Inspection crews, survey teams and rescue services need an enterprise quadcopter drone that one person can carry to a site, unfold by hand and fly in rain. It carries a camera on a gimbal under the nose, or a heavier load under the belly. It has to sense obstacles all round, in the dark as well, because crews fly near masts and cables.

We make and assemble drone components ourselves. We run our own production and tool shops, so tooling is acceptable where the volume repays it, and standard parts may be bought.

Payloads already exist, and their interfaces are fixed. The belly load uses four M4 points in an 84 × 166 mm rectangle. The gimbal uses our 47 mm bayonet connector with 24 V, 4 A and Ethernet. Small accessories use four USB-C sockets.

| Need | Target or limit |
|---|---|
| Volume | 10,000 a year |
| Payload | 6 kg under the belly, or 1.4 kg on the gimbal |
| Mass ready to fly, no payload | 11.5 kg at most |
| Hover, no payload | 0.88 h at 1,100 W, 48 V supply |
| Width unfolded, without propellers | 1,100 mm at most |
| Height on its legs | 530 mm at most |
| Free height under belly and gimbal mount | 170 mm at least |
| Landing | Twice its weight, with full payload |
| Folding, and removing battery and legs | By hand, without tools |
| Battery change | Radio and navigation stay alive for 30 s |
| Obstacle sensing | All round, day and night |
| Environment | IP55, −20 to 50 °C |
| Factory cost, no payload | 3,600 USD at most |

---

**Lift, and the energy for it**

Endurance comes first. 0.88 h at 1,100 W is 968 Wh. A 21700 cell holds 3.7 V × 5 Ah = 18.5 Wh, so I need 52.3 cells. At 48 V, 13 groups of four give 52 cells and 962 Wh. Groups of five would add 13 cells and 0.91 kg. I take 52, which leaves a small shortfall.

I budget 9.74 kg without payload, which is 15.74 kg with 6 kg aboard. That is 24 N a rotor empty and 39 N loaded. Hover power falls with propeller diameter. With 635 mm propellers, the ideal power at 24 N is 24^1.5/√(2 × 1.225 × 0.317) = 133 W a rotor. A 500 mm propeller needs 27% more, which brings the aircraft to about 1,380 W and 0.70 h. A 762 mm propeller would be better still. But the rotors on one side stand 688 mm apart, which leaves 53 mm between tips. Scaling the layout to keep that gap makes it about 1,147 mm wide, over the limit. So it is 635 mm, on a 1,070 mm diagonal.

The motor drives the propeller directly. At a figure of merit of 0.65 and an assumed 2,500 rpm, empty hover takes 0.78 N m and loaded hover 1.26 N m. The chosen 7510 motor is rated at 1.25 N m, with 2.2 N m at peak. I estimate 61 N a rotor at full thrust, which takes about 2.0 N m near 4,000 rpm. Two 6900 bearings carry the shaft. The lower one takes the thrust against a shoulder, and the upper one floats on a 60 N wave washer.

The motors hang under the arm ends. Motors on top would put the blades where the antennas have to stand.

**An arm that folds and still carries 25 N m**

The front rotor is 401 mm from its hinge pin, so full thrust bends the hinge with 61 × 0.401 = 24.5 N m. For the arm I compare a moulded nylon tube with a woven carbon one, 27 mm outside and 25 inside. Beyond its root fitting the carbon tube bends about 2 mm, taking 50 GPa. Nylon at 6 GPa bends nearly 19 mm. Stress in the carbon is 20.5 N m/512 mm³ = 40 MPa. Plain tube, bought and cut to two lengths, also needs no arm tool, which helps the cost.

The hinge must not rattle. A threaded ring can be left half tight. I use a spring-loaded sleeve that slides over two half rings, one on the fork and one on the arm's tongue. They form a 5° cone, so the sleeve wedges until the play is gone. Its 2.5 mm of reserve takes up 2 × 2.5 × tan 5° = 0.44 mm on the diameter. A magnet and a Hall sensor report its place, and a broken lead reads as unlocked. Two friction bushes of 1.6 N m each hold the arm folded. One tongue and one sleeve serve all four arms, which saves tools.

Bolting the forks to a moulded body would leave plastic holding a steady couple. At the fork screws the moment is 25.7 N m over 38.5 mm, about 670 N, or 330 N on each of the two lower screws. So a die-cast A380 spar crosses the body at each end. The rotors stand ahead of and behind the spars and try to twist them. The front spar therefore has a tray with two beams reaching back under the deck, and the rear one has a stay bolted to the bay's wall near its floor.

**One battery behind a sensing nose**

Two packs would double the connectors, boards and latches. One pack stands in an open-sided bay pitched by 15°, so it moves away from the hood as it rises. Its folding handle hooks under two catches and draws it down. The connector on the aircraft floats by 0.6 mm, so guide ribs carry the pack and the blades don't.

The nose holds the computers on a finned heat sink. A duct brings outside air to the fan. A rotating LiDAR sits highest. Seven cameras look out from the body, and seven radars from the body and the front arms.

Height and ground clearance together set the legs. Each carbon strut leans by 33.6° and plugs into a die-cast socket, where a wing screw locks it. Landing at twice the weight puts 154 N on a leg. On level ground, with 116 mm of lever at the socket's mouth, that is 17.9 N m, and 48 MPa in the strut. A 3 mm plate of 7075 ties both sockets together through the bay's floor.

**What 10,000 a year asks of the shapes**

The volume repays moulds and dies. The frame, nose, chin cover, pods and blades are PA6-GF30. The hood, keel and tail covers are PC-ABS, mostly 2.2 mm thick, with draft on their walls. The battery case and lid are flame-retardant PC. Forks, tongues, spars, motor bases and bells are A380 castings. Only the seats that need it are reamed or turned. In the battery, ten strips carry current only from one column of cells to the next, so they are plated steel. Four carry it along their length, so they are copper.

**Leads and rain**

Full thrust draws roughly 19 A an arm, 75 A in all. The cells allow 4 × 25 = 100 A, and the pack has a 100 A fuse. That one alone would let a shorted arm lead draw 90 A, and its 1.5 mm² would warm by about 18 K a second. So each arm has a 30 A fuse of its own on the power board, which has to open within 3 s at 90 A. Each arm takes two supply leads, a data bus and an antenna lead past the hinge pin. Waves in the tube give 15 mm of slack for folding.

I don't try to seal the hinge. Water may enter there; a silicone plug stops it in the tube, and a hole just before the plug drains it. The nose, the pods and the well under the battery connector are sealed with foam and grommets; the nose's air openings have water-repellent mesh. The LiDAR's four screws pass through the hood, so each has a sealing washer under its head. The rest of the keel and the tail drain, and hold only sealed parts.

**Building and servicing it**

Spars, leg sockets and avionics go on the frame first. Each arm is built complete with its motor, then pinned into its fork and plugged into the power board. The nose comes down over the avionics. The hood's leads have 100 mm loops, so it can be plugged in while held beside the nose. Tail, keel, chin, the rest of the gimbal mount and the legs follow. A propeller comes off with two screws.

**Check against the brief**

- Volume: not shown. The processes suit it, but cycle times for 40,000 tongues and 80,000 blades a year have to be worked out against our shops' hours.
- Payload: missed for 6 kg. Full thrust is 244 N against 154 N of weight, but loaded hover takes 1.26 N m, just over the motor's rated 1.25, and 1.30 N m if the aircraft weighs 10.3 kg. On a nearly empty pack, at 39 V, the motor's no-load speed is 3,900 rpm, so full thrust is no longer there. So the flight controller lands a loaded aircraft at 43 V. A rotor that steers there with 30% over hover, 52 N, turns at about 3,700 rpm; that takes 37 V and leaves 6 V for losses. The motor must still be rated clear of 1.30 N m. A longer stator adds weight and lowers the propeller, so the torque, the hover and the room between the folding arms have to be worked out again. The gimbal's 1.4 kg is met: at 10.3 kg a front rotor then lifts 31 N, which takes 1.0 N m.
- Interfaces: all three are drawn, but the belly slopes by 15°, and the keel reaches 10.5 mm below its M4 inserts. The existing loads have to be checked for both.
- Mass: met at the 9.74 kg budget. My estimate from the pieces is 10.3 kg, still under 11.5, but it would cost endurance and motor margin. The 1.2 kg left has to cover the stronger motors, heating film, strut sleeves and thicker forks.
- Hover: missed. 962/1,100 = 0.87 h with no landing reserve, and about 0.80 h at 10.3 kg. At the 1,200 W of that weight it takes cells of 1,200 × 0.88/(52 × 3.7) = 5.5 Ah, still without that reserve, and a little more with the heavier motor, at the same cell weight and current; if there are none, will the buyer take just under 0.80 h?
- Width: met, about 980 mm of 1,100.
- Height: met, 476 mm of 530.
- Free height: met, about 200 mm under the keel's rear end and the gimbal mount, against 170.
- Landing: to be tested. The strut's stress is low on level ground, but a skid end that touches first also twists the strut against its pin and screw. There 154 N makes 14 N m. On the pin alone that presses the 1.15 mm wall with 390 MPa, about what woven carbon bears, so the strut's top needs a metal sleeve bonded inside, and a longer pin that reaches into it. A drop test has to cover these, the sockets and the floor.
- Work by hand: met for battery and legs, by handle and wing screws. An arm swings with 3.2 N m/0.4 m = 8 N, but its sleeve takes 23 N plus whatever frees the wedged cone, which has to be measured. The blades fold outward past the motors, so the packed aircraft is long.
- Battery change: to be tested. Radio and computers take 27 W. The compasses are fed and read through the rear motor controllers, which would go off with the pack. So a third core in the rear arms' bus leads brings the backup's 12 V to the logic of these two, and the supply's minus lead returns it. I allow 3 W for both with their compasses, and 1,200 J at 30 W is 40 s if all of it is usable.
- Sensing: to be tested on thin cables, by day and in the dark, once the fields of view are laid out for gaps.
- Environment: missed at −20 °C, and to be tested for rain and heat. How warm the closed pack gets at 50 °C has to be calculated first. The pack has no heater and needs a heating film. At 1 kJ/kg K, warming 3.64 kg of cells by 30 K takes about 30 Wh, 3% of the charge. The film has to touch the cells, which stand 0.4 mm apart; its path, its draw and its switch have to be worked out.
- Cost: not costed. Pieces, tools and assembly have to be priced against the 3,600 USD. Bought tubes, shared hinge parts and steel strips serve it.

Other weak spots are mine too. The seat of the hinge nut leaves a thin edge in the front fork's floor, which needs more metal there. The spar's lug stands close beside it, so the lug's tip and its screws have to be worked out with it. The fork joint needs a fatigue test. The laser welds of copper to the cells must be proved on samples.

The model that follows doesn't yet have the stronger motor, the larger cells, the pack's heating film, the struts' sleeves and longer pins, or the thicker fork floor. I hold its release for all of them, for the open sums and tests, and for the buyer's answer if the hover stays short.

design.py (build123d, millimetres) builds the pieces and their assembly, and ends with product, the parts list, where each made piece names the folder of its shop programs. Its other words: bodies: what moves as one, the first standing still; joins: how the copies of a body hold; joints: a tree, each at 0 in the pose drawn; after: joints that move first; holds_by: the pair that keeps a setting, or hand, or load; stops: copies that meet at the end of a range; springs: their two ends; cables: drawn only; order: each copy with the way it comes from, and how far; show: about six seconds of the product at work; comes_out: pulls right out; bends: pressed aside as the other moves; carries: the load of its use; yearly: how many are made in a year; spec: the ratings, loads, sizes and flows of such a product; drives: what moves each axis; tools: tool points with their payload; balances: it walks, flies, swims or balances. Part 1 of 6:

FILE: design.py
"""Folding enterprise quadcopter with a LiDAR dome, 1070 mm wheelbase. The nose points to -y."""
import math
from functools import cache

from build123d import *


WALL = 2.2  # moulded covers
DRAFT = 1.0
GLUE = 0.2  # on the diameter of a bonded seat
LEAD_IN = 0.4  # chamfer of a seat
FAR = 500  # beyond every piece
PILOT = {2.2: 1.7, 2.9: 2.3}  # pilot holes of the thread-forming screws
INSERT_HOLE, INSERT_BOSS = 5.6, 12  # for a heat-set insert M4, 6.3 over its knurls
SEAL_W, SEAL_T, SEAL_GAP = 2, 1, 0.7  # foam tape between the covers, and the gap that it is squeezed to
SPRING_PIN_D, SPRING_PIN_L = 3, 6
PITCH = {2: 0.4, 2.5: 0.45, 3: 0.5, 4: 0.7, 5: 0.8}

# Arms. Along an arm x runs outward from the seam between fork and sleeve.
FRONT_ARM = dict(seam=(97, -191, 288), sweep=-23.5, droop=6, roll=-15, skin_roll=0, length=386, lug_root=-48)
REAR_ARM = dict(seam=(100, 186, 312), sweep=30, droop=5, roll=12, skin_roll=12, length=316, lug_root=-41)
ARM_D, ARM_BORE, ARM_START, ARM_SHORT = 27, 25, 15, 20
FOLD = 104
PIN_X, PIN_Y, PIN_D, CHEEK_Z, PIN_HEAD_Z, PIN_LENGTH = -15, 10, 6, 12, 18, 35
PIN_SHORT, PIN_HEAD, PIN_THREAD, KNURL_D, KNURL_L = 0.3, (10, 3), 8, 6.2, 4.5  # the shoulder ends short of the nut's seat; the knurl bites into the upper cheek
PIN_SHANK_D, PIN_KEY, PIN_KEY_DEPTH = PIN_D - 0.04, 3, 2
KNUCKLE_R, KNUCKLE_T, KNUCKLE_PLAY, BUSH_D = 6.5, 6, 0.2, 8
PIN_BOSS, FORK_SIDE_HOLE = (13, 21.8), (-36, 24.5, -3)  # the rim round the pin's head; the hole beside a rear fork's mouth
BARREL_D, BARREL_BORE, NOSE_RING, SPIGOT_END, HARNESS_D = 33.4, 20, 11, 50, 7  # the two half rings that the sleeve bridges
LOCK_CONE, LOCK_RESERVE, CROSS_PIN_X = 5, 2.5, 46.5  # the sleeve wedges on their turned cone; its reserve takes up 0.44 on the diameter
FORK_H, FORK_TAPER, FORK_WALL = 20.5, 0.05, 3
FORK_ROWS = [(-78, 32, 42, 10), (-58, 28.5, 32, 10), (-40, 25.5, 25, 11), (-20, 23, 21.5, 13), (0, 20.5, 20.5, 17)]  # x, width away from and toward the fold, corner
ROOT_TOE, ROOT_LAND = [(-34.4, -24.4, 9), (39, -24.4, 14), (39, 32, 18), (-29.8, 32, 12)], 1.2  # seen along a front arm: where its fillet runs out on the nose, and how thick it ends
ROOT_WRAP, REAR_ROOT_END = 3.2, -63  # a fork's skirt ends square, short of a feather edge: a front one so far round the nose's corner
FORK_SCREWS = [(-30, -5), (-38, -8.5), (-38, -1.5)]
EAR_SCREWS, EAR_D, EAR_H = [(-35, -13.5), (-35, 4.5)], 6.8, 8.5  # from below, through the fork's floor into two ears of the spar's lug
LUG_TIP, LUG_Y, LUG_TAPER, LUG_PLAY, GUIDE_Z, SPAR_TOP, SPAR_WALL = -26.6, (-12, 2), 0.6, 0.15, 16.2, 5, 2.2
SLEEVE_D, SLEEVE_L, SLEEVE_FLANGE, SLEEVE_TRAVEL, SLEEVE_CREASE = 40, 42.5, 2.5, 9.5, 50
SPRING_D, SPRING_WIRE, SPRING_FITTED, SPRING_FREE = 33.4, 1.5, 21, 54  # 18 N home and 23 N drawn back
MAGNET_R, MAGNET_D, KEY_W, KEY_R = 19.1, 3, 3, 14.1  # the sleeve's key runs between the half rings
HALL_Y, HALL_Z, HALL_SIZE, HALL_POCKET = -0.4, 15.5, (3, 3, 1.6), 1.8  # opposite the magnet
SPRING_X = ARM_START + LOCK_RESERVE + SLEEVE_FLANGE
TUBE_PLUG_X, TUBE_PLUG_T, TUBE_DRAIN_D = 226, 6, 2.5  # beyond the harness's slack; the tube drains just before it
TUBE_LANES = dict(plus=(0, 2.6, 3), minus=(0, -2.6, 3), bus=(5, 0, 1.8), antenna=(-5, 0, 1.8))  # y, z and the lead's diameter
LEAD_GRIP = 0.1  # a seal's hole is so much under its lead
RADAR_END, RADAR_L, RADAR_W, RADAR_TOP, RADAR_BOTTOM, RADAR_WALL = 44, 78, 18.5, 21.5, 16, 1.6

# Pods and motors. In a motor z = 0 is the top of the pod's flange, and the shaft points down.
POD_PITCH, MOTOR_CANT, TUBE_ABOVE = 5, 5, 23.5
POD_MOUTH, POD_END, POD_COLLAR_D, POD_FLANGE, POD_WALL = -43, -24, 36, 5, 2.2
POD_ROWS = [(-30, 17, 17.5), (-12, 17, 17.5), (6, 16.8, 17.3), (18, 15, 16), (28, 9, 10)]  # x, half width at the crown and at the foot
FRONT_NECK = dict(x=26, d=30, height=45, lip=20.5, slot=(1.35, 13.3, 0.2))
REAR_NECK = dict(x=16.5, d=49, height=48, lip=38.9, slot=(8, 8, 3.5))
NECK_LEAN, NECK_TAPER = 2.2, 3.4
MAST_D, MAST_H, CAP_D, CAP_H = (24.6, 21.5), 52, (43, 41.5), 47
MOTOR_D, MOTOR_BOLT_R, MOTOR_BOLT_ANGLES = 82, 34, (60, 120, 240, 300)
BASE_TOP, BASE_PLATE, BASE_RIM = -POD_FLANGE, 2.5, -13
STATOR_D, STATOR_BORE, STATOR_H, STATOR_TOP, SLOTS, POLES = 75, 46, 10, -15, 24, 22
SHAFT_D, BEARING_D, BEARING_W, BALL_D, BEARING_TOP, BEARING_BOTTOM = 10, 22, 6, 3.2, -6, -25  # 6900 bearings
WAVE_H, WAVE_T, WAVE_D, SHAFT_WASHER_T = 1.6, 0.3, (18.4, 21.7), 2.5  # the wave washer under the upper bearing, as fitted
RING_TOP, RING_BORE, BELL_FACE, BELL_HUB_D, BELL_HUB_END, SHAFT_COLLAR_D = -14, 79, -31.5, 17.5, -34.5, 12.5
ESC_Z, ESC_SCREWS, PHASE_X, PHASE_SLOT = -1.5, [(-17, 0), (24, 0)], 32, (5, 12)
PHASE_D, PHASE_PITCH = 2, 3.2  # the phase leads in their grommet
POD_SEAL = [(-26, -17, 2), (39.1, -26.2, 22.5), (39.1, 26.2, 22.5), (-26, 17, 2)]  # its inner edge, round the room of either pod
ESC_SUPPLY, PHASE_PADS, ESC_PLUGS = [(6, 4), (6, -4)], [(18.6, y) for y in (-8, 0, 8)], dict(bus=((-16, 10.8), 0), lamp=((-17, -8.5), 90))
BRIDGE_X, CAPACITOR_AT, CAPACITOR_PITCH = 12.5, (-8.2, -12.8), 5
ESC_OUTLINE = [(-20.5, -14.8, 1), (11, -14.8, 1), (20, -11.6, 1), (28, -7, 1), (28, 7, 1), (20, 11.6, 1), (11, 14.8, 1), (-20.5, 14.8, 1)]

# Propellers, 25 x 10 inch. Along a blade x runs from its pivot, and the leading edge is +y.
PROP_D, PROP_PITCH, PIVOT_R, HUB_SCREW_R = 635, 254, 20, 16
HUB_T, SHIM_T, ROOT_T, ROOT_D, SPRING_GAP, CLAMP_T = 3, 0.5, 4.4, 22, 0.7, 1.9
HUB_FACE = BELL_FACE - HUB_T
BLADE_Z = HUB_FACE - SHIM_T - ROOT_T / 2
CLAMP_TOP = HUB_FACE - 2 * SHIM_T - ROOT_T - SPRING_GAP
PIVOT_D, PIVOT_L = 5, 12  # shoulder of a blade's screw, through hub, blade and clamp plate
PIVOT_END = CLAMP_TOP - CLAMP_T
BLADE_ROWS = [  # x, leading edge, trailing edge, height of the leading edge, share of the full pitch angle, thickness
    (5, 8.5, -8.5, 0, 0, 3.9), (14, 10, -10, 0, 0, 3.9), (28, 13.5, -16, 0.8, 0.12, 4.2), (45, 17, -23.5, 2.2, 0.45, 4.4),
    (64, 18, -27, 4, 0.72, 4.4), (90, 17.5, -28, 6, 0.92, 4.3), (130, 16.5, -27.5, 7.8, 1, 3.9), (175, 15, -26.5, 9, 1, 3.4),
    (220, 13, -24.5, 10, 1, 2.9), (255, 9.5, -22, 10.5, 1, 2.4), (278, 5, -20, 9.5, 1, 2), (290, -1, -19, 7, 1, 1.7),
    (PROP_D / 2 - PIVOT_R, -9, -18, 3, 1, 1.3)]
BLADE_FOLD = (-100.4, 102.7)
PROP_ANGLES = (55.5, 128, 127.5, 52)

# Fuselage. The battery bay is pitched; in its own axes z = 0 is the top of its floor.
BAY_PITCH, BAY_ORIGIN = 15, (0, 40, 252)
BAY_W, BAY_FRONT, BAY_REAR, BAY_RIM, BAY_DRAFT, FLOOR = 50, -138, 98, 117, 0.6, 3
SIDE_X, SIDE_WALL_X, BULKHEAD_Y, REAR_WALL, WING_Z, SKIRT_Z = 62, 53.3, -142, 2.6, 136, -21
TAIL_PLAN = [(SIDE_X, 104), (47, 130, 6)]
DECK_PLAN = [(52.5, -204), (35, -204.5), (35, -222, 4)]
SEAM_Y, WING_TIP, REAR_VENT = BULKHEAD_Y + 0.3, -100, (38, 48)  # the face that the nose seals on; wings and louvres of the bay
SKIRT_BACK = BULKHEAD_Y + 2.6
TRUSS_Y, TRUSS_Z, RIB = (-92, -42, 14, 68), (15, 100), 2.4
FRONT_SPAR_Y, FRONT_SPAR_BOTTOM, REAR_SPAR_Y, REAR_SPAR_BOTTOM = (-176, -160), 276, (102.8, 119), 76
FRONT_SPAR_SCREWS = [(x, -214.5) for x in (-29, -8, 8, 29)]
REAR_SPAR_SCREWS = [(x, 111) for x in (-34, -14, 14, 34)]
TRAY_T, TRAY_W, BEAM_X, BEAM_T, BEAM_BOTTOM = 2.2, 52, 41.5, 3.4, (277, 281)  # the front spar's tray and its two beams
TRAY_SCREWS, CABLE_WAY, CABLE_WAY_SIZE = [(s * 45.8, y) for y in (-195, -147) for s in (1, -1)], (46.6, -169), (6.6, 24)
STAY_T, STAY_BOTTOM, STAY_BOLT_Z = 4.6, 2, 9  # the rear spar's stay
NOSE_SCREWS = [(-160, 16), (-160, 42)]
TAIL_SCREWS = [(x, z) for x in (-24, 24) for z in (27, 62)]
KEEL_W, KEEL_END, KEEL_SCREWS, PORTS_Y = 19, 124, [(24, -133), (-24, -133), (0, 72)], (-48, -20, 8, 36)
WELL_W, WELL_END, DAM_Y, DAM_T = 32.5, -110, -105, 5  # the keel widens to a dry well round the battery's socket, and a grommet dams it behind
KEEL_LANES = dict(plus=(13.2, -15.6, 3), minus=(9, -15.6, 3), bus=(5.2, -16.4, 1.8), ports=(1.8, -16.4, 2), antenna=(14, -11.6, 1.8), sensor=(10.8, -11.6, 1.4),
                  camera=(7.8, -12, 1.4), tail=(4, -12.4, 1.4), data=(0, -12.4, 1.4))  # on each side: x, z and the lead's diameter
PORT_SIZE, PORT_TAIL = (7.5, 13.5), (12, 0)  # takes the largest hood of a USB-C plug, 12.35 x 6.5
PORT_SCREWS, PORT_EAR = [(9, 6.5), (-9, -6.5)], (6, 4.5)  # the threaded ears of a port: places, diameter and height
RADAR_SIZE, RADAR_SCREWS, RADAR_TAB, RADAR_GAP = (36, 26, 4), [(15, 10), (-15, -10)], 1.2, 2.2  # a radar stands off its wall, on two bosses under its corner tabs
RADAR_BOSS, RADAR_BACK, RADAR_PILOT = RADAR_GAP + RADAR_SIZE[2] - RADAR_TAB, RADAR_GAP + RADAR_SIZE[2], 5.8
NOSE_Y, NOSE_BOTTOM, NOSE_LEAN, NOSE_FACE, NOSE_SIDE, NOSE_FACET, NOSE_GAP, FACE_SEAM = -201, 268, 5, 42, 63.5, 25, 0.2, 327
HOOD_SEAM, HOOD_BROW, HOOD_TOP, HOOD_REAR, HOOD_SIDE = 416, 437, 441, -59.5, 64.5
HOOD_SCREW_Z, HOOD_SCREW_Y, HOOD_SCREW_ALONG, HOOD_TAB, HOOD_PLAY = 409, -88, 39.4, (5, 7), 0.4  # one on each flank and one on each corner
VENTS = [[(7, 330), (28, 334), (28, 371), (7, 366)], [(7, 370), (28, 375), (28, 411), (7, 411)]]  # behind the nose's face, height
PILOT_CAMERA_Z, BEZEL, CAMERA_D, RADOME_AT, RADOME_SIZE = 428.5, (23, 1), 12, (-122, 386), (42, 46, 4)
CAMERA_RING, BUTTON_D, BUTTON_NUT = (14.2, 2), 12, (14, 2.5)  # they clamp a camera and the button from inside: across and thick
CAMERA_PIN = Pos(-CAMERA_D / 2 - 0.7, 0)  # sets a camera's roll
FISHEYES = [((54.3, -174.6, 432), -52), ((55, -68.2, 436), 42)]  # lens, bearing
FISHEYE_RISE, FRONT_EYE_SEAT = 25, 3.5  # the wall is thicker behind a front camera, so that its ring lies flat
LIDAR_Y, LIDAR_BOLTS, PLINTH_D, PLINTH_TOP, DOME_D, DOME_CENTRE = -137, 22, 56, 447, 45, 453
SLOTS_Y, SLOT_SIZE, RANGER_Y, BEACON_AT = (-175, -79), (50, 6), -96, (33, -132)
GRILLE_T, MESH_T, VENT_GRILLE, SLOT_GRILLE = 1.2, 0.3, (86, 28), (SLOT_SIZE[0] + 4, SLOT_SIZE[1] + 4)
CHIN_Z, CHIN_SCREWS, CHIN_RADAR, CHIN_RANGER, CHIN_LAMP, CHIN_LEAD = 256, [(-18, -168), (18, -168)], (-32, -124), (0, -140), (0, -118), (0, -152)
TAIL_EYES = [(s * 36, 112) for s in (-1, 1)]  # the lower cameras, clear of gimbal and legs
CHIN_TOP, KEEL_TOP = NOSE_BOTTOM - SEAL_GAP, -FLOOR - SEAL_GAP
NOSE_RADAR_Z, DUCT_Z, DUCT_WALL, DUCT_RIB_L = 390, (317, 371.8), 2.2, 50  # the duct joins the two lower vents to the fan
FAN_SIZE, FAN_T, FAN_BORE, FAN_SEAL_T, FAN_SEAL_GAP = 50, 10, 47.2, 3, 2
SINK_Y, SINK_W, SINK_H, SINK_BASE, SINK_DEPTH, SINK_POST_X, FAN_Z, FAN_BOLTS = -178, 76, 72, 4, 22, 34, 38, 20
SINK_SCREWS = [(s * SINK_POST_X, SINK_Y - 7) for s in (-1, 1)]
CONTROLLER_Z, CONTROLLER_OUTLINE, CONTROLLER_GAP = 38, [(-38, -59, 2), (38, -59, 2), (38, 31, 2), (-38, 31, 2)], 10
COMPUTER_Z, COMPUTER_SIZE, COMPUTER_SCREWS = 50, (58, 44, 7), [(s * FAN_BOLTS, t * 18) for s in (-1, 1) for t in (-1, 1)]
RADIO_Z, RADIO_SCREWS = 92, (-20, 20)
BANK_Z, BANK_PLATE, BANK_CANS, BANK_CAN, BANK_PITCH, BANK_AXIS = 40, (79, 44), 6, (12.5, 40), 13, 7.4  # the backup capacitors lie side by side on their board
CONTROLLER_SCREWS = [(s * SINK_POST_X, t * 25) for s in (-1, 1) for t in (-1, 1)]
POWER_Y, POWER_SIZE, POWER_GAP = -172, (78, 52), 3
POWER_SCREWS = [(s * 22, t * 22) for s in (-1, 1) for t in (-1, 1)]
POWER_INLET = [(6, -20), (-6, -20)]  # plus, minus
ARM_SOCKETS = [((s * 34, 19 * t), 90 * s * t) for t in (-1, 1) for s in (1, -1)]  # XT30: place and turn
XT30_PITCH, XT30_BODY = 5, (10.2, 5.2, 8)
ARM_FUSES, ARM_FUSE_SIZE = [(s * 20, y) for y in (-12, -5) for s in (1, -1)], (10.1, 3.1, 3.1)
ARM_PLUGS = [((s * 34, y), 180 + 90 * s) for y in (6.3, -6.3) for s in (1, -1)]
POWER_PLUGS = dict(avionics=((-9, 21.5), 0), gimbal=((9.6, 21.5), 0), sensors=((-26.5, 11), 270), battery=((-2.5, -2), 90), locks=((0.3, 11), 90))
PORT_PADS = [(26, 9), (26, 15)]
# The flight controller's sockets stand above the heat sink and face forward, in the open top of the nose.
CONTROLLER_PLUGS = dict(power=((26, -46), 0), vision=((8.25, -46), 0), fan=((-3.25, -46), 0), inertial=((-15.25, -46), 0), chin=((-29.75, -46), 0),
                        radio=((30, -54), 0), radars=((16, -54), 0), lidar=((3, -54), 0), hood=((-10, -54), 0), backup=((-27, -54), 0), locks=((30.5, -38.5), 0))
BELLY_MOUNT, BELLY_Z = [(s * 42, y) for y in (-122, 44) for s in (1, -1)], -10.5  # M4, round the centre of thrust
BUTTON_AT = (34, 45)
BOARD_T = 1.6

# Battery, in the axes of the bay.
PACK_W, PACK_FRONT, PACK_REAR, PACK_BOTTOM, PACK_SEAM, PACK_LEDGE, PACK_TOP, PACK_WALL = 49.6, -136, 94, 3, 110, 117, 147, 2
LID_W, LID_REAR, LID_CORNER, LID_BROW, LID_SEAM, LOUVRES, LOUVRE_L = 43, 83, 13, 6, 0.7, 9, 44
CROWN_W, SHOULDER_ARCS, SHOULDER_FOOT = 40, ((15, 50), (38, 36)), BAY_RIM + LID_SEAM  # the shoulders fall from the flat crown in two arcs: radius and angle
HANDLE_Y, HANDLE_Z, HANDLE_T, HOOK_X, HOOK_R, CATCH_PIN_D, CATCH_SPAN = -30, 136, 3, (51.5, 54.3), 11, 4, 15
CATCH_X, CATCH_FOOT, HANDLE_SWING, HOOK_RIM, HOOK_DRAW, HUB_R = 58.5, 18.6, 114, 18.6, 1.1, 7.2
HANDLE_UPRIGHT, HANDLE_W = 90 + BAY_PITCH, 60.3
FINGER_NOTCH = (44, 9)  # under the handle's grip
BUMPER_Z, BUMPER_SIZE, BUMPER_STEM, DETENT = 137, (7, 2.2), 3.2, 0.7  # the handle's bead presses the bumper in by the detent
KEY_RIB_X, KEY_RIB_Y, KEY_RIB_TOP = -36, 87, 98  # refuses a reversed pack
PLUG_Y, PLUG_SIZE, PLUG_FLOAT, SOCKET_EARS, PLUG_EARS, PLUG_EAR_Z = -119, (28, 12), 0.6, (-24, 24), (-21, 21), 12
SOCKET_PLATE, SOCKET_PLAY, SOCKET_TAIL, BLADE_X = (56, 15), 0.4, 7, 6.5  # its bosses are longer than the floor is thick by the play
BAY_SEAL_W, BAY_SEAL_T = 3, 4  # foam round the socket, which the pack squeezes by a quarter
CELL_D, CELL_L, CELL_PITCH, CELL_COLUMNS, CELL_ROWS = 21.2, 70, 21.6, 11, 4  # 21700 cells in staggered columns, with one more row on top
HOLDER_X, HOLDER_Y, HOLDER_TOP, HOLDER_PLAY = (33, 36.5), (-129, 82), 126, 0.2  # the two holders of the cells, where the case's ribs meet them
HOLDER_RIM, HOLDER_REACH, HOLDER_PIN, HOLDER_CORNER = 1.1, 6, 3.5, (27, 16)
LINK_T, LINK_EDGE, LINK_WIDE, LINK_PLAY, LINK_SLOT, LINK_TAB = 0.6, 3.8, 8, 0.3, (5, 1), 134  # the welded strips: how far they reach past a cell's centre, and their slot over it
FUSE_SIZE, FUSE_BODY, FUSE_BLADE, FUSE_PITCH, FUSE_HOLE, CRIMP_T, CRIMP_BARREL = (12, 41), (16, 8), 0.8, 30, 5.3, 1.2, (6.5, 9)  # a MIDI fuse and its crimp lug
POST_W, POST_TOP, POST_BACK, POST_HOLE, PACK_VENT = 12, 133, 0.7, 6.4, (0, 82)  # the fuse's posts take heat-set inserts M5
BMS_AT, BMS_SIZE, BMS_Z = (0, 25), (60, 80), 139
BMS_PADS = [(-14, 33), (-4.7, 33), (4.7, 33), (14, 33)]  # cells minus and plus, plug plus and minus
BMS_PLUGS = dict(taps=((23.5, -13), 270), thermistors=((0, -35.5), 0), bus=((-14, -35.5), 0))
BMS_SCREWS = [(s * 25, t * 35) for s in (-1, 1) for t in (-1, 1)]
SPREADER_PLAN, SPREADER_T, SWITCH_PAD, SWITCH_Y, FET_ROOM = (-30.5, 30.5, -125, 66, 3), 1.5, (57, 20), 17, (29.6, 11, 2.4)  # a plate in the lid takes the heat of shunt and FETs

# Legs. In a leg z runs up the strut from the skid's axis, and y back along the skid.
TEE_AT, LEG_LEAN, SKID_TOE = (215, -25, 13), 33.6, 4.3
STRUT_D, STRUT_Z, SKID_D, SKID_Y, FOOT_D, FOOT_L = 22, (12.5, 258), 20, (-170, 155), 26, 19
SOCKET_Z, SOCKET_D, SOCKET_FLANGE, LEG_LOCK_Z, LEG_KEY_Z = 210, (28.5, 34), 6, 219, 252
SOCKET_PLAN = [(22, -104, 5), (56, -104, 8), (69, -90, 8), (69, -62, 8), (56, -48, 8), (22, -48, 5)]
SOCKET_SCREWS = [(27, -92), (27, -60), (43, -99), (42, -53)]
LEG_PLATE, LEG_PLATE_Y = (99, 62), -76

# Gimbal bracket.
GIMBAL_Y, DAMPER_X, DAMPER_Y, DAMPER_Z, DAMPER_TILT, DAMPER_GAP, DAMPER_NECK = -205, 52.5, 63, 216.5, 28, 12, 8
BRACKET_T, BRACKET_W, EYE_D, BRACKET_BOLT_X, BRACKET_BOLT_Z, BRACKET_KNEE = 4, 8, 17, 25, 290, 282
A_LEG = [(25.5, 3), (29.5, -4), (34, -13), (38.4, -26), (42, -45), (45, -62), (48.5, -75), (51, -83), (52.5, -88)]  # the middle of an A-frame's leg, in the frame's plane
A_LEG_SIZE, A_CROSSBAR_Y, A_CROSSBAR_SIZE, A_TOP_BAR_D, A_BOSS_D, A_RISE = (7.6, 6), -61.5, (8.5, 5.4), 5.6, 13, (4.6, 1.5)
PLATE_Z, PLATE_D, CONNECTOR_BOLT_R, BAR_Z, BAR_POSTS = 235, 48, 20.5, 235, [(-31, -163), (31, -163)]
PLATE_LEAD = (0, GIMBAL_Y + 8, PLATE_Z + BRACKET_T + 6.5)


def tan(degrees):
    return math.tan(math.radians(degrees))


def polar(r, degrees):
    return r * math.cos(math.radians(degrees)), r * math.sin(math.radians(degrees))


def other_side(place):
    """The same place on the other side of the aircraft, with its y turned round."""
    p = Plane(place)
    origin, x, z = (Vector(-v.X, v.Y, v.Z) for v in (p.origin, p.x_dir, p.z_dir))
    return Location(Plane(origin, x_dir=x, z_dir=z))


def both_sides(place):
    return [place, other_side(place)]


def spot(place, x=0, y=0, z=0):
    return (place * Pos(x, y, z)).position


def way(place, x, y, z):
    return spot(place, x, y, z) - place.position


def nose_y(z):
    return NOSE_Y + (z - NOSE_BOTTOM) * tan(NOSE_LEAN)


def nose_x(z):
    return NOSE_SIDE - (z - NOSE_BOTTOM) * tan(BAY_DRAFT)


def on_nose(x, z):
    """On the nose's face, z pointing forward."""
    return Pos(x, nose_y(z), z) * Rot(90 - NOSE_LEAN, 0, 0)


def on_facet(along, z):
    """On the nose's corner, z pointing outward and x upward."""
    back, up = Vector(*polar(1, 90 - NOSE_FACET)), Vector(0, tan(NOSE_LEAN), 1)
    return Location(Plane(Vector(NOSE_FACE, nose_y(z), z) + back * along, x_dir=up, z_dir=back.cross(up)))


def on_flank(y, z):
    """On the nose's side, z pointing outward and x upward."""
    return Pos(nose_x(z), y, z) * Rot(0, 90 - BAY_DRAFT, 0) * Rot(0, 0, 180)


BAY = Pos(BAY_ORIGIN) * Rot(-BAY_PITCH, 0, 0)
DOWN = Rot(180, 0, 0)
ALONG_X = Rot(0, 90, 0)
POD_TO_MOTOR = Rot(0, -POD_PITCH, 0) * Pos(0, 0, -TUBE_ABOVE)

# The arms in turn: front at +x, front at -x, rear at +x, rear at -x. HAND is the side of the fold, and 1 where the rotor turns anticlockwise.
ARM_NAMES, KIND, HAND = ("front left", "front right", "rear left", "rear right"), (FRONT_ARM, FRONT_ARM, REAR_ARM, REAR_ARM), (1, -1, -1, 1)
ARMS = [p for a in (FRONT_ARM, REAR_ARM) for p in both_sides(Pos(a["seam"]) * Rot(0, 0, a["sweep"]) * Rot(0, a["droop"], 0))]
HINGES = [p * Rot(h * a["roll"], 0, 0) for p, a, h in zip(ARMS, KIND, HAND)]
SKINS = [p * Rot(h * a["skin_roll"], 0, 0) for p, a, h in zip(ARMS, KIND, HAND)]
TONGUES = [p * Rot(90 - 90 * h, 0, 0) for p, h in zip(HINGES, HAND)]
PODS = [p * Pos(a["length"], 0, 0) * Rot(h * MOTOR_CANT, 0, 0) for p, a, h in zip(ARMS, KIND, HAND)]
MOTORS = [p * POD_TO_MOTOR for p in PODS]
ROTORS = [p * Rot(0, 0, a - math.degrees(math.atan2(way(p, 1, 0, 0).Y, way(p, 1, 0, 0).X))) for p, a in zip(MOTORS, PROP_ANGLES)]
PIVOTS = [p * Rot(0, 0, a) * Pos(PIVOT_R, 0, 0) for p in ROTORS for a in (0, 180)]
RADARS = [p * Pos(FRONT_ARM["length"] - RADAR_END - RADAR_L / 2, 0, 0) for p in ARMS[:2]]
SEAMS = [p * Pos(-a["length"], 0, 0) for p, a in zip(PODS, KIND)]  # turned with the tube
CROSS_PIN = Pos(CROSS_PIN_X, 0, 0) * DOWN
LEGS = [Pos(s * TEE_AT[0], *TEE_AT[1:]) * Rot(0, 0, s * SKID_TOE) * Rot(0, -s * LEG_LEAN, 0) for s in (1, -1)]
EYES = [p for at, bearing in FISHEYES for p in both_sides(Pos(at) * Rot(0, 0, bearing) * Rot(0, 90 - FISHEYE_RISE, 0))]
DAMPERS = [Pos(s * DAMPER_X, GIMBAL_Y + t * DAMPER_Y, DAMPER_Z) * Rot(0, 0, math.degrees(math.atan2(t * DAMPER_Y, s * DAMPER_X))) * Rot(0, DAMPER_TILT, 0) for t in (-1, 1) for s in (1, -1)]
RADOME_SEAT, ARM_SEAT, CHIN_SEAT = Pos(0, 0, RADOME_SIZE[2] - RADAR_WALL) * DOWN, Pos(0, 0, RADAR_TOP - RADAR_WALL) * DOWN, Pos(*CHIN_RADAR, CHIN_Z + WALL)  # of the radars
TAIL_SEAT, DUCT_SEAT = Pos(0, TAIL_PLAN[1][1] - WALL, BUTTON_AT[1]) * Rot(90, 0, 0), Pos(0, nose_y(NOSE_RADAR_Z) + 5.5, NOSE_RADAR_Z) * Rot(-90, 0, 0)
HOOD_SCREWS = [*both_sides(on_facet(HOOD_SCREW_ALONG, HOOD_SCREW_Z)), *both_sides(on_flank(HOOD_SCREW_Y, HOOD_SCREW_Z))]


# Outlines are lists of corners, (x, y) or (x, y, radius), anticlockwise.
def whole(half):
    """An outline from its half at +x, which runs from front to back."""
    return [*half, *((-p[0], *p[1:]) for p in reversed(half))]


def box_plan(x0, x1, y0, y1, r=0):
    return [(x0, y0, r), (x1, y0, r), (x1, y1, r), (x0, y1, r)]


def centred(w, h, r=0, at=(0, 0)):
    return box_plan(at[0] - w / 2, at[0] + w / 2, at[1] - h / 2, at[1] + h / 2, r)


def corners(points):
    """Each corner with its radius and the ways into and out of it."""
    spots = [Vector(p[0], p[1]) for p in points]
    return [(b, p[2] if len(p) > 2 else 0, (b - a).normalized(), (c - b).normalized())
            for a, b, c, p in zip(spots[-1:] + spots[:-1], spots, spots[1:] + spots[:1], points)]


def inset(points, by):
    out = []
    for at, r, a, b in corners(points):
        to = at + Vector(-a.Y - b.Y, a.X + b.X) * (by / (1 + a.dot(b)))
        out.append((to.X, to.Y, r and max(r - by * math.copysign(1, a.cross(b).Z), 0.3)))
    return out


def ring(points, z=0):
    edges, ends, up = [], [], Vector(0, 0, z)
    for at, r, a, b in corners(points):
        half = math.acos(max(-1, min(1, a.dot(b)))) / 2
        ends.append((up + at - a * (r * math.tan(half)), r and up + at + (b - a).normalized() * (r / math.cos(half) - r), up + at + b * (r * math.tan(half))))
    for (start, middle, end), following in zip(ends, ends[1:] + ends[:1]):
        if middle:
            edges.append(Edge.make_three_point_arc(start, middle, end))
        edges.append(Edge.make_line(end, following[0]))
    return Wire(edges)


def plan(points, z=0):
    return Face(ring(points, z))


def stack(*levels):
    """A solid ruled through (outline, z) levels."""
    return Solid.make_loft([ring(points, z) for points, z in levels], ruled=True)


def prism(points, z0, z1, draft=0):
    """The outline at z0, narrowing by the draft toward z1."""
    if not draft:
        return Solid.extrude(plan(points, z0), (0, 0, z1 - z0))
    return stack((points, z0), (inset(points, abs(z1 - z0) * tan(draft)), z1))


def peg(d, z0, z1, draft=0, at=(0, 0)):
    """A round boss or hole of diameter d at z0, narrowing by the draft toward z1."""
    foot, h = Plane((*at, z0), z_dir=(0, 0, z1 - z0)), abs(z1 - z0)
    return Solid.make_cone(d / 2, d / 2 - h * tan(draft), h, foot) if draft else Solid.make_cylinder(d / 2, h, foot)


def turned(profile):
    """A solid of revolution about z from (radius, z) corners."""
    return Solid.revolve(Plane.XZ * plan(profile), 360, Axis.Z)


def under(place, z=0):
    """All that lies below a plane."""
    return place * prism(centred(2 * FAR, 2 * FAR), z, z - FAR)


def hole(place, d, depth, **more):
    """A drilled hole that enters at a place and runs down its z."""
    return dict(at=tuple(place.position), along=tuple(way(place, 0, 0, -1)), d=d, depth=depth, **more)


def tapped(place, m, thread, depth):
    return hole(place, round(m - PITCH[m], 2), depth, tap=m, tap_depth=thread)


def drilled(h):
    """What a drilled hole takes away, with its thread at the major diameter and the drill's point."""
    r, depth, sink = h["d"] / 2, h["depth"], h.get("countersink", 0) / 2
    mouth = h.get("tap", h.get("ream", h["d"])) / 2
    side = [(sink, 0), (mouth, sink - mouth)] if sink else [(mouth, 0)]
    if "tap" in h or "ream" in h:
        side += [(mouth, h.get("tap_depth", depth - 0.1)), (r, h.get("tap_depth", depth - 0.1))]
    return Plane(h["at"], z_dir=h["along"]) * turned([(0, 0), *side, (r, depth), (0, depth + r / tan(59))])


def radar_bosses(seat):
    """A seat lies on the inside of a wall, with z pointing inward."""
    return [seat * peg(5, RADAR_BOSS, -0.5, -DRAFT, at) for at in RADAR_SCREWS]


def radar_pilots(seat):
    return [seat * peg(PILOT[2.2] + 0.05, RADAR_BOSS, RADAR_BOSS - RADAR_PILOT, 0.5, at) for at in RADAR_SCREWS]


def radar_tabs(seat):
    """Where a radar's screws bear, z pointing to their heads. The nose's radar stands before its bosses, and is screwed from the front."""
    return [seat * (Pos(x, y, RADAR_BOSS) * DOWN if seat is DUCT_SEAT else Pos(x, y, RADAR_BACK)) for x, y in RADAR_SCREWS]


def mirrored(part, about=Plane.XZ):
    with BuildPart() as other:
        add(part)
        mirror(about=about, mode=Mode.REPLACE)
    return other.part


CUT, KEEP = Mode.SUBTRACT, Mode.INTERSECT


# ---------------------------------------------------------------- fuselage

def rear_wall_y(z):
    """The outer face of the bay's rear wall."""
    return BAY_REAR + REAR_WALL + z * tan(BAY_DRAFT)


def bulkhead_y(z):
    """The face of the bulkhead toward the avionics."""
    return BULKHEAD_Y + z * tan(BAY_DRAFT / 2 + 0.25)


@cache
def bay_room():
    return prism(box_plan(-BAY_W, BAY_W, BAY_FRONT, BAY_REAR, 3), 0, WING_Z + 20, -BAY_DRAFT)


@cache
def deck_room():
    top = WING_Z + 20
    return stack((box_plan(-BAY_W, BAY_W, -FAR / 2, bulkhead_y(0)), 0), (box_plan(-BAY_W - top * tan(BAY_DRAFT), BAY_W + top * tan(BAY_DRAFT), -FAR / 2, bulkhead_y(top)), top))


def truss_cells():
    """The pockets between the ribs of a side, in y and z: closed ones, and those with a window."""
    front, rear, (low, high) = BULKHEAD_Y + 2.5, BAY_REAR - 0.5, TRUSS_Z
    a, b, c, d = TRUSS_Y
    bottom, top = -FLOOR / 2, BAY_RIM - FLOOR / 2
    posts = [HANDLE_Y + s * CATCH_SPAN for s in (-1, 1)]
    closed = [box_plan(p, q, bottom, low, 3) for p, q in zip((front, a, b, c, d), (a, b, c, d, rear))]
    closed += [box_plan(p, q, high, top, 3) for p, q in ((front, a), (a, posts[0] - 1.6), (posts[0] + 1.6, posts[1] - 1.6), (posts[1] + 1.6, d), (d, rear))]
    closed += [[(front, low, 3), (a, low, 1.7), (front, high, 1.7)], [(a, low, 1.7), (a, high, 3), (front, high, 1.7)], box_plan(d, rear, low, high, 3)]
    middle = (a + d) / 2
    windows = [[(a, low, 1.7), (middle, high, 1.7), (a, high, 4)], [(a, low, 1.7), (d, low, 1.7), (middle, high, 3)], [(d, low, 1.7), (d, high, 4), (middle, high, 1.7)]]
    return closed, windows


def tail_screw_holes():
    return [Pos(x, 0, z) * Rot(-90, 0, 0) * peg(3.2, BAY_REAR - 1, rear_wall_y(z) + 1) for x, z in TAIL_SCREWS]


def guide_rib(place, reach):
    """Stands 0.4 off a wall of the battery's case, on the side of +y, and ramps back into the rim."""
    return place * stack((box_plan(-1.7, 1.7, -0.7, reach), 0), (box_plan(-0.8, 0.8, 0.3, reach), BAY_RIM - 18), (box_plan(-0.6, 0.6, reach - 0.7, reach), BAY_RIM))


def stay_y(z):
    """The front face of the rear spar's stay."""
    return REAR_SPAR_Y[0] - (BAY_RIM - FLOOR - REAR_SPAR_BOTTOM) * tan(DRAFT) + (REAR_SPAR_BOTTOM - z) * tan(BAY_DRAFT)


STAY_BOLT = Pos(0, stay_y(STAY_BOLT_Z), STAY_BOLT_Z) * Rot(BAY_DRAFT - 90, 0, 0)  # z pointing aft
ON_BULKHEAD = Pos(0, BULKHEAD_Y, 0) * Rot(90 - BAY_DRAFT / 2 - 0.25, 0, 0)
FRAME_HOLES = [hole(ON_BULKHEAD * Pos(x, RADIO_Z), 2.7, 3) for x in RADIO_SCREWS]


def wings():
    """The bulkhead rises to the hood and runs out to the nose's flanks; a wing behind it falls to each rail."""
    lean = (WING_Z - BAY_RIM) * tan(BAY_DRAFT)
    levels = [(whole([(SIDE_X - by, SEAM_Y + by), (SIDE_X - by, tip), (SIDE_X - 2.6 + by, tip), (SIDE_X - 2.6 + by, BAY_FRONT - by), (SIDE_WALL_X + 1.2 - by, BAY_FRONT - by), (SIDE_WALL_X + 1.2 - by, tip)]), z)
              for by, tip, z in ((0, WING_TIP, BAY_RIM), (lean, BAY_FRONT + 3, WING_Z))]
    return stack(*levels) & under(BAY.inverse(), HOOD_SEAM)

@cache
def frame_moulding():
    closed, windows = truss_cells()
    side = Plane.YZ
    with BuildPart() as frame:
        add(stack(*((whole([(SIDE_WALL_X - 0.8, BULKHEAD_Y), (SIDE_X, SEAM_Y), (SIDE_X, rear_wall_y(z))]), z) for z in (-FLOOR, BAY_RIM))))
        extrude(plan(whole([(SIDE_X, BAY_REAR), *TAIL_PLAN]), BAY_RIM), -FLOOR)  # shelf that the rear spar pushes on
        add(wings())
        add(Plane.XZ * prism(whole([(NOSE_SIDE - 0.1, -FLOOR), (SIDE_X + 0.2, BAY_RIM)]), -SEAM_Y, -SEAM_Y - SEAL_W) - prism(centred(2 * SIDE_X - 1, FAR), -FLOOR, BAY_RIM))  # lips for the nose's seals
        extrude(plan(whole([*DECK_PLAN[::-1], (DECK_PLAN[0][0], BULKHEAD_Y + 1)]), 0), -FLOOR)  # avionics deck
        gusset = plan([(DECK_PLAN[0][1], 0), (BULKHEAD_Y + 1, 0), (BULKHEAD_Y + 1, 85), (-168, 54, 6), (DECK_PLAN[0][1] + 3, 10, 4)])  # takes the front arms' pitching moment to the truss
        extrude(side * gusset, DECK_PLAN[0][0], both=True)
        for y, z in NOSE_SCREWS:
            reach = nose_x(spot(BAY, 0, y, z).Z) - WALL - 0.05
            for s in (1, -1):
                add(side * peg(7, s * (BAY_W + 1), s * reach, DRAFT, (y, z)))
        add([bay_room(), deck_room()], mode=CUT)
        for s in (1, -1):
            add([side * prism(inset(c, RIB / 2 - 0.15), s * (SIDE_X + 0.1), s * SIDE_WALL_X, DRAFT) for c in closed + windows], mode=CUT)
            add([side * prism(inset(c, RIB / 2 + 2.5), s * SIDE_X, s * (BAY_W - 1), DRAFT) for c in windows], mode=CUT)
            add([side * peg(PILOT[2.9] + 0.1, s * SIDE_X, s * (BAY_W + 1.8), 0.5, at) for at in NOSE_SCREWS], mode=CUT)
            add([peg(PILOT[2.9] + 0.1, BAY_RIM, BAY_RIM - 13, 0.5, (s * CATCH_X, HANDLE_Y + t * CATCH_SPAN)) for t in (1, -1)], mode=CUT)
            add(prism([(s * x, y) for x, y in ((48, 103), (56, 103), (49, 116))][::s], BAY_RIM, BAY_RIM - 1), mode=CUT)
        add(prism(centred(66, 4, 1.9, (0, 122)), BAY_RIM, BAY_RIM - 1), mode=CUT)
        add([Plane.XZ * prism(centred(8, 2.4, 0, (REAR_VENT[0], REAR_VENT[1] + 4.8 * i)), -BAY_REAR, -rear_wall_y(BAY_RIM)) for i in range(-3, 4)], mode=CUT)
        add(STAY_BOLT * prism(box_plan(-12, 12, -9, STAY_BOLT_Z + 2, 2), -3, 0, 3))  # pad for the stay
        add(STAY_BOLT * peg(4.4, 1, -8, 0.5), mode=CUT)
        # Ribs that guide and carry the battery
        add([guide_rib(Pos(x, PACK_REAR), BAY_REAR + 2 - PACK_REAR) for x in (-16, 16)])
        add([guide_rib(Pos(x, PACK_FRONT) * Rot(0, 0, 180), PACK_FRONT - BAY_FRONT + 2) for x in (-28, 28)])
        add([guide_rib(Pos(s * PACK_W, y) * Rot(0, 0, -s * 90), 2.4) for s in (1, -1) for y in (-118, 82)])
        add(prism(box_plan(KEY_RIB_X - 2, KEY_RIB_X + 2, KEY_RIB_Y, BAY_REAR + 2.5), 0, KEY_RIB_TOP, BAY_DRAFT))
        add([prism(box_plan(x - 1, x + 1, *ends), 0, PACK_BOTTOM, DRAFT) for x in (-34, 34) for ends in ((BAY_FRONT + 6, LEG_PLATE_Y - LEG_PLATE[1] / 2 - 1), (LEG_PLATE_Y + LEG_PLATE[1] / 2 + 1, BAY_REAR - 8))])
        # Underside: skirt behind the chin, ribs and bosses
        add(prism(box_plan(0.1 - NOSE_SIDE, NOSE_SIDE - 0.1, SEAM_Y, SKIRT_BACK), -FLOOR, SKIRT_Z - 2, BAY_DRAFT) - under(BAY.inverse(), NOSE_BOTTOM))
        add(Plane.XZ * prism([(-KEEL_W + 2.5, SKIRT_Z - 2), (KEEL_W - 2.5, SKIRT_Z - 2), (KEEL_W - 3, -FLOOR), (-KEEL_W + 3, -FLOOR)], -BULKHEAD_Y + 1, -BULKHEAD_Y - 4), mode=CUT)
        add([prism(centred(2.2, 128, 0, (x, 26)), -FLOOR, -FLOOR - 6, DRAFT) for x in (-42, 42)])
        add([peg(INSERT_BOSS, -FLOOR, BELLY_Z, DRAFT, at) for at in BELLY_MOUNT])
        add([peg(INSERT_HOLE + 0.05, BELLY_Z, -FLOOR, 0.5, at) for at in BELLY_MOUNT], mode=CUT)
        keel_floor = SKIRT_Z + WALL
        add([peg(7, -FLOOR, keel_floor, DRAFT, at) for at in KEEL_SCREWS])
        add([peg(PILOT[2.9] + 0.1, keel_floor, -FLOOR - 1, 0.5, at) for at in KEEL_SCREWS], mode=CUT)
        with BuildSketch(Plane.XY.offset(-FLOOR)):
            with Locations(*FRONT_SPAR_SCREWS, *TRAY_SCREWS, *((s * x, y) for s in (1, -1) for x, y in SOCKET_SCREWS)):
                Circle(4.4 / 2)
            with Locations(*SINK_SCREWS, (-26, BAY_REAR - 3), (26, BAY_REAR - 3)):  # the last two drain the bay
                Circle(3.4 / 2)
            with Locations(*((s * CABLE_WAY[0], CABLE_WAY[1]) for s in (1, -1))):
                RectangleRounded(*CABLE_WAY_SIZE, 2)
            with Locations((0, PLUG_Y)):
                RectangleRounded(PLUG_SIZE[0] + 2 * PLUG_FLOAT, PLUG_SIZE[1] + 2 * PLUG_FLOAT, 2)
            with Locations(*((x, PLUG_Y) for x in SOCKET_EARS)):
                Circle(2.5 + PLUG_FLOAT)
        extrude(amount=FLOOR, mode=CUT)
        add([peg(4.4, BAY_RIM, BAY_RIM - FLOOR, 0, at) for at in REAR_SPAR_SCREWS] + tail_screw_holes(), mode=CUT)
    return frame.part


def make_main_frame():
    with BuildPart() as frame:
        add(frame_moulding())
        add([drilled(h) for h in FRAME_HOLES], mode=CUT)
    return frame.part


def nose_plan(z, back=0):
    front, side = nose_y(z), nose_x(z)
    return whole([(NOSE_FACE, front, 9), (side, front + (side - NOSE_FACE) / tan(NOSE_FACET), 25), (side, back)])


def nose_body(wall=0, low=NOSE_BOTTOM, high=HOOD_TOP):
    return stack(*((inset(nose_plan(z, 2 * wall), wall), z) for z in (low, high)))


def brow(gap=0):
    """The tongue of the nose's face that rises into the hood."""
    return Plane.XZ * prism(whole([(46 + gap, HOOD_SEAM - 1), (35 + gap, HOOD_BROW + gap, 4)]), -nose_y(HOOD_SEAM) - 8, -NOSE_Y + 10)


def hood_plan(z, side=HOOD_SIDE):
    return whole([(41, nose_y(z), 7), (side, nose_y(z) + 17, 9), (side, HOOD_REAR - (z - HOOD_SEAM) * tan(2), 9)])


@cache
def nose_room():
    with BuildPart() as room:
        add(nose_body(WALL, NOSE_BOTTOM - 5, HOOD_SEAM - WALL))
        add(nose_body(WALL, NOSE_BOTTOM - 5, HOOD_TOP + 5) & prism(box_plan(-46, 46, -FAR / 2, 0), HOOD_SEAM - WALL - 1, HOOD_TOP + 5, DRAFT))
    return room.part


def vent_plans():
    return [[(nose_y(z) + back, z, 2) for back, z in vent] for vent in VENTS]


PILOT_CAMERA = on_nose(0, PILOT_CAMERA_Z) * Pos(0, 0, BEZEL[1]) * Rot(0, 0, 90)


def pilot_camera_hole():
    axis = Pos(PILOT_CAMERA.position) * Rot(90, 0, 0) * Rot(0, 0, 90)
    return axis * peg(CAMERA_D + 0.5, 2, -5) + axis * CAMERA_PIN * peg(1.8, 2, -5)


def camera_seats(places):
    return [h for p in places for h in (hole(p * CAMERA_PIN, 1.5, 4), hole(p, CAMERA_D + 0.2, 4))]


def hood_tabs(play=0):
    """They hang from the hood inside the nose's wall, and take its screws."""
    upright = [Location(Plane((p.position.X, p.position.Y, 0), x_dir=(way(p, 0, 0, 1).X, way(p, 0, 0, 1).Y, 0), z_dir=(0, 0, 1))) for p in HOOD_SCREWS]
    outline = inset(box_plan(-WALL - HOOD_PLAY - HOOD_TAB[0], -WALL - HOOD_PLAY, -HOOD_TAB[1] / 2, HOOD_TAB[1] / 2, 1), -play)
    return [p * prism(outline, HOOD_SCREW_Z - 4, HOOD_TOP, -BAY_DRAFT) for p in upright]


def bracket_bolt_holes():
    return [Pos(s * BRACKET_BOLT_X, nose_y(BRACKET_BOLT_Z), BRACKET_BOLT_Z + 0.1) * Rot(90, 0, 0) * peg(4.5, 2, -4) for s in (1, -1)]


def lug_notch():
    """Where the front spar leaves the nose, seen from the side."""
    return [(-188.5, NOSE_BOTTOM - 1), (-164, NOSE_BOTTOM - 1), (-164.6, 314.2, 1.5), (-188, 314.2, 1.5)]


NOSE_HOLES = [hole(p, 3.2, WALL + 0.2) for p in HOOD_SCREWS]


def vent_frames():
    """The raised rim round the vents of one corner."""
    low, high = vent_plans()
    rim = Plane.YZ * prism(inset([low[0], low[1], high[2], high[3]], -2.4), NOSE_FACE - 3, NOSE_SIDE, DRAFT)
    return rim & on_facet(18, 370) * prism(centred(120, 44), -1, 0.7)


@cache
def nose_moulding():
    with BuildPart() as shell:
        add(nose_body(high=HOOD_SEAM))
        add(nose_body() & brow())
        add(PILOT_CAMERA * peg(BEZEL[0] + 2, -BEZEL[1] - 1, 0, 50) & Plane.XZ * prism(box_plan(-20, 20, HOOD_SEAM - 9, HOOD_BROW), 0, FAR / 2))
        add([vent_frames(), vent_frames().mirror(Plane.YZ)])
        add(prism(inset(hood_plan(HOOD_SEAM), 0.3), HOOD_SEAM, HOOD_SEAM - 4) & Plane.XZ * prism(whole([(40, HOOD_SEAM - 3), (HOOD_SIDE + 1, HOOD_SEAM - 1.6), (HOOD_SIDE + 1, HOOD_SEAM)]), 0, -NOSE_Y))
        add(nose_room(), mode=CUT)
        add(BAY * prism(box_plan(-80, 80, SEAM_Y - SEAL_GAP, FAR / 2), -100, 200), mode=CUT)
        for s in (1, -1):
            add([Plane.YZ * prism(inset(p, -0.4), s * (NOSE_SIDE + 2), s * (NOSE_FACE - 1), DRAFT) for p in vent_plans()], mode=CUT)
            add(Plane.YZ * prism(inset(lug_notch(), -0.3), s * (NOSE_SIDE + 2), s * (NOSE_FACE - 1), DRAFT), mode=CUT)
            add(Plane.YZ * prism(centred(RADOME_SIZE[0] - 8, RADOME_SIZE[1] - 8, 3, RADOME_AT), s * (NOSE_SIDE + 2), s * 55), mode=CUT)
            add([BAY * (Plane.YZ * peg(3.2, s * (NOSE_SIDE + 2), s * 55, 0, at)) for at in NOSE_SCREWS], mode=CUT)
        add([pilot_camera_hole(), *bracket_bolt_holes()], mode=CUT)
        add(on_nose(0, FACE_SEAM) * (Plane.YZ * prism([(0, -0.3), (1, 0.7), (-1, 0.7)], -NOSE_FACE, NOSE_FACE)), mode=CUT)  # the seam across its face
        add([tab & nose_body(WALL) for tab in hood_tabs(0.3)], mode=CUT)
    return shell.part


def make_nose_shell():
    with BuildPart() as shell:
        add(nose_moulding())
        add([drilled(h) for h in NOSE_HOLES], mode=CUT)
    return shell.part


def dormer(place, wall):
    """The swelling that carries a fisheye camera."""
    arches = [[(depth, -r - 0.3 * depth, 0), (depth, r + 0.3 * depth, 0), (-r, r, r - 0.4), (-r, -r, r - 0.4)] for depth, r in ((20, 9.4 - wall), (24, 15 - wall))]
    return place * stack((arches[0], -wall), (arches[1], -30))


@cache
def hood_body(wall=0):
    low = HOOD_SEAM - 2 * bool(wall)
    crown = whole([(36, nose_y(HOOD_TOP), 7), (45, nose_y(HOOD_TOP) + 11, 9), (34, HOOD_REAR - 2.4, 6)])
    with BuildPart() as body:
        add(stack((inset(hood_plan(low), wall), low), (inset(hood_plan(425, HOOD_SIDE - 0.8), wall), 425 - wall / 2), (inset(crown, wall * 0.8 - 1.2), HOOD_TOP - wall - 1), (inset(crown, wall * 0.5 + 1.2), HOOD_TOP - wall)))
        bounds = stack(*((inset(hood_plan(z, side), wall + 0.5), z) for z, side in ((low + 2, HOOD_SIDE), (HOOD_TOP + 9, HOOD_SIDE - 3))))
        add([dormer(p, wall) & bounds for p in EYES])
        add(peg(PLINTH_D - 2 * wall, HOOD_TOP - wall - 1, PLINTH_TOP - wall, 20, (0, LIDAR_Y)))
    return body.part


def eye_pad(place, s):
    """The seat of a front camera's ring, which runs out toward the brow."""
    return place * (Plane.YZ * prism([(s * y, z) for y, z in ((-15, -WALL + 0.5), (-8, -FRONT_EYE_SEAT), (15, -FRONT_EYE_SEAT), (15, -WALL + 0.5))], -15, 15))


HOOD_HOLES = [*camera_seats(EYES), *(hole(p * Pos(0, 0, -WALL - HOOD_PLAY / 2), PILOT[2.9], HOOD_TAB[0] + 1.2) for p in HOOD_SCREWS)]


@cache
def hood_moulding():
    with BuildPart() as hood:
        add(hood_body())
        add(hood_body(WALL).cut(*(eye_pad(p, s) for p, s in zip(EYES, (1, -1)))), mode=CUT)
        add([under(Location(), HOOD_SEAM + SEAL_GAP), brow(SEAL_GAP)], mode=CUT)
        add([tab & (hood_body(WALL / 2) + under(Location(), HOOD_SEAM)) for tab in hood_tabs()])
        with BuildSketch(Plane.XY.offset(HOOD_TOP - 4)):
            with Locations(*((0, y) for y in SLOTS_Y)):
                RectangleRounded(*SLOT_SIZE, 1.5)
            with Locations((0, SLOTS_Y[0])):
                Rectangle(6, SLOT_SIZE[1], mode=CUT)
            with Locations((0, RANGER_Y)):
                SlotOverall(21, 10)
            with Locations(BEACON_AT):
                Circle(3)
            with Locations((0, LIDAR_Y)):
                Circle(DOME_D / 2 - 2)
                with GridLocations(2 * LIDAR_BOLTS, 2 * LIDAR_BOLTS, 2, 2):
                    Circle(2.8 / 2)
        extrude(amount=12, mode=CUT)
    return hood.part


def make_hood():
    with BuildPart() as hood:
        add(hood_moulding())
        add([drilled(h) for h in HOOD_HOLES], mode=CUT)
    return hood.part


def make_hood_seal():
    """Under the hood's rim, and up over the brow."""
    top = HOOD_SEAM + SEAL_GAP
    with BuildPart() as tape:
        add(prism(inset(hood_plan(top), 0.1), top - SEAL_T, top) - prism(inset(hood_plan(top), 0.1 + SEAL_W), top - SEAL_T, top))
        add((hood_body(0.1) - hood_body(0.1 + SEAL_W)) & brow(SEAL_GAP) - under(Location(), top - SEAL_T))
        add(brow(SEAL_GAP - SEAL_T), mode=CUT)
    return tape.part


def make_lidar_dome():
    r, wall, rise = DOME_D / 2, 1.5, DOME_CENTRE - PLINTH_TOP
    with BuildPart() as dome:
        with BuildSketch(Plane.XZ):
            with BuildLine():
                crown = CenterArc((0, rise), r, 2, 88)
                inside = CenterArc((0, rise), r - wall, 2, 88)
                Polyline(crown @ 0, (r + 0.15, 2), (r + 1.5, 2), (r + 1.6, 0), (r - wall + 0.2, 0), inside @ 0)
                Line(crown @ 1, inside @ 1)
            make_face()
        revolve(axis=Axis.Z)
    return dome.part


def make_lamp_lens():
    """Beacon and landing lamp."""
    with BuildPart() as lens:
        add(peg(10, 0, 3.6, 8))
        fillet(lens.edges().sort_by(Axis.Z)[-1], 2.2)
        add(peg(6, 0, 2, 8), mode=CUT)
    return lens.part


def grille(length, width, count, slot):
    with BuildPart() as plate:
        with BuildSketch():
            RectangleRounded(length, width, 1.5)
            with GridLocations((length - 6) / count, 1, count, 1):
                Rectangle(1.5, slot, mode=CUT)
        extrude(amount=GRILLE_T)
    return plate.part


def make_vent_grille():
    return grille(*VENT_GRILLE, 29, 22)


def make_slot_grille():
    return grille(*SLOT_GRILLE, 17, SLOT_SIZE[1] - 1)


def make_side_radome():
    w, h, rise = RADOME_SIZE
    with BuildPart() as radome:
        add(prism(centred(h, w, 7), 0, rise, 20))
        fillet(radome.edges().group_by(Axis.Z)[-1], 1.5)
        add(prism(centred(h - 6, w - 6, 4), 0, rise - RADAR_WALL, 20), mode=CUT)
        add(radar_bosses(RADOME_SEAT))
        add(radar_pilots(RADOME_SEAT), mode=CUT)
    return radome.part


def chin_rim():
    """Follows the nose, and ends under the frame's skirt."""
    return [(x, y, r or 3) for x, y, r in inset(nose_plan(NOSE_BOTTOM, spot(BAY, 0, BULKHEAD_Y + 2.4, SKIRT_Z).Y), 0)]


def chin_body(wall=0):
    """The tray under the nose."""
    foot = whole([(36, NOSE_Y + 23, 9), (55, NOSE_Y + 60, 22), (55, chin_rim()[2][1] - 4, 4)])
    return stack((inset(chin_rim(), wall), CHIN_TOP), (inset(chin_rim(), wall * 1.05 + 0.1), CHIN_TOP - 1.5 + wall * 0.6), (inset(foot, wall * 0.5), CHIN_Z + wall))


def make_chin_seal():
    with BuildPart() as tape:
        with BuildSketch(Plane.XY.offset(CHIN_TOP)):
            add(plan(inset(chin_rim(), 0.1)))
            add(plan(inset(chin_rim(), 0.1 + SEAL_W)), mode=CUT)
        extrude(amount=SEAL_T)
    return tape.part


@cache
def make_chin_cover():
    with BuildPart() as chin:
        add(chin_body())
        add(chin_body(WALL), mode=CUT)
        add([peg(11, CHIN_Z + 1, FRONT_SPAR_BOTTOM, DRAFT, at) for at in CHIN_SCREWS])
        add([peg(7.2, CHIN_Z, FRONT_SPAR_BOTTOM - WALL, DRAFT, at) for at in CHIN_SCREWS], mode=CUT)
        add([peg(3.4, CHIN_Z, FRONT_SPAR_BOTTOM, 0, at) for at in CHIN_SCREWS], mode=CUT)
        add([peg(7, CHIN_Z + 1, CHIN_Z + 11, DRAFT, at) for at in BAR_POSTS] + radar_bosses(CHIN_SEAT))
        add([peg(PILOT[2.9] + 0.1, CHIN_Z, CHIN_Z + 11, 0.5, at) for at in BAR_POSTS] + radar_pilots(CHIN_SEAT), mode=CUT)
        with BuildSketch(Plane.XY.offset(CHIN_Z)):
            with Locations(CHIN_RANGER):
                SlotOverall(21, 10)
            with Locations(CHIN_LAMP, CHIN_LEAD):
                Circle(3)
            with Locations((-9, -109), (9, -109)):  # drains
                Circle(1)
        extrude(amount=WALL, mode=CUT)
    return chin.part


def keel_plan(back=0):
    """It is open toward the nose."""
    return whole([(WELL_W, SKIRT_BACK - back), (WELL_W, WELL_END, 3), (KEEL_W, WELL_END, 0.5), (KEEL_W, KEEL_END)])


def keel_body(wall=0):
    return prism(inset(keel_plan(3 * wall), wall), KEEL_TOP, SKIRT_Z + wall, 2) - before_keel(-3 * wall)


def before_keel(gap=0):
    """All that lies before the keel's front, which leans with the frame's skirt."""
    return Plane.YZ * prism([(-FAR / 2, -40), *((SKIRT_BACK + SEAL_GAP + gap + (z + FLOOR) * tan(BAY_DRAFT), z) for z in (-40, 0)), (-FAR / 2, 0)], -FAR / 2, FAR / 2)


def make_keel_cover():
    """Closes the well and the harness channel, and carries the four payload ports."""
    with BuildPart() as keel:
        add(keel_body())
        fillet(keel.edges().group_by(Axis.Z)[0].filter_by(lambda e: e.length > 100), 1.5)
        add(keel_body(WALL), mode=CUT)
        with BuildSketch(Plane.XY.offset(SKIRT_Z)):
            with Locations(*KEEL_SCREWS, (0, KEEL_END - 5)):  # the last one drains it
                Circle(3.2 / 2)
            with Locations(*((0, y) for y in PORTS_Y)):
                RectangleRounded(*PORT_SIZE, 1)
            with Locations(*((PORT_TAIL[0], y + PORT_TAIL[1]) for y in PORTS_Y)):
                Circle(1.1)
            with Locations(*((0, y) for y in PORTS_Y)), Locations(*PORT_SCREWS):
                Circle(2.8 / 2)
        extrude(amount=WALL, mode=CUT)
    return keel.part


def make_keel_seal():
    """On the rim, and down round the well's mouth against the frame's skirt."""
    rim, front = lambda by: prism(inset(keel_plan(3 * by), by), KEEL_TOP, KEEL_TOP + SEAL_T), before_keel(-SEAL_T)
    mouth = [prism(inset(keel_plan(10), by), KEEL_TOP, SKIRT_Z + by, 2) for by in (0.1, 0.1 + SEAL_W)]
    with BuildPart() as tape:
        add(rim(0.1) - rim(0.1 + SEAL_W) & prism(box_plan(-FAR, FAR, -FAR, BAY_REAR + REAR_WALL), -FAR, FAR))
        add((mouth[0] - mouth[1]) & before_keel())
        add(front, mode=CUT)
    return tape.part
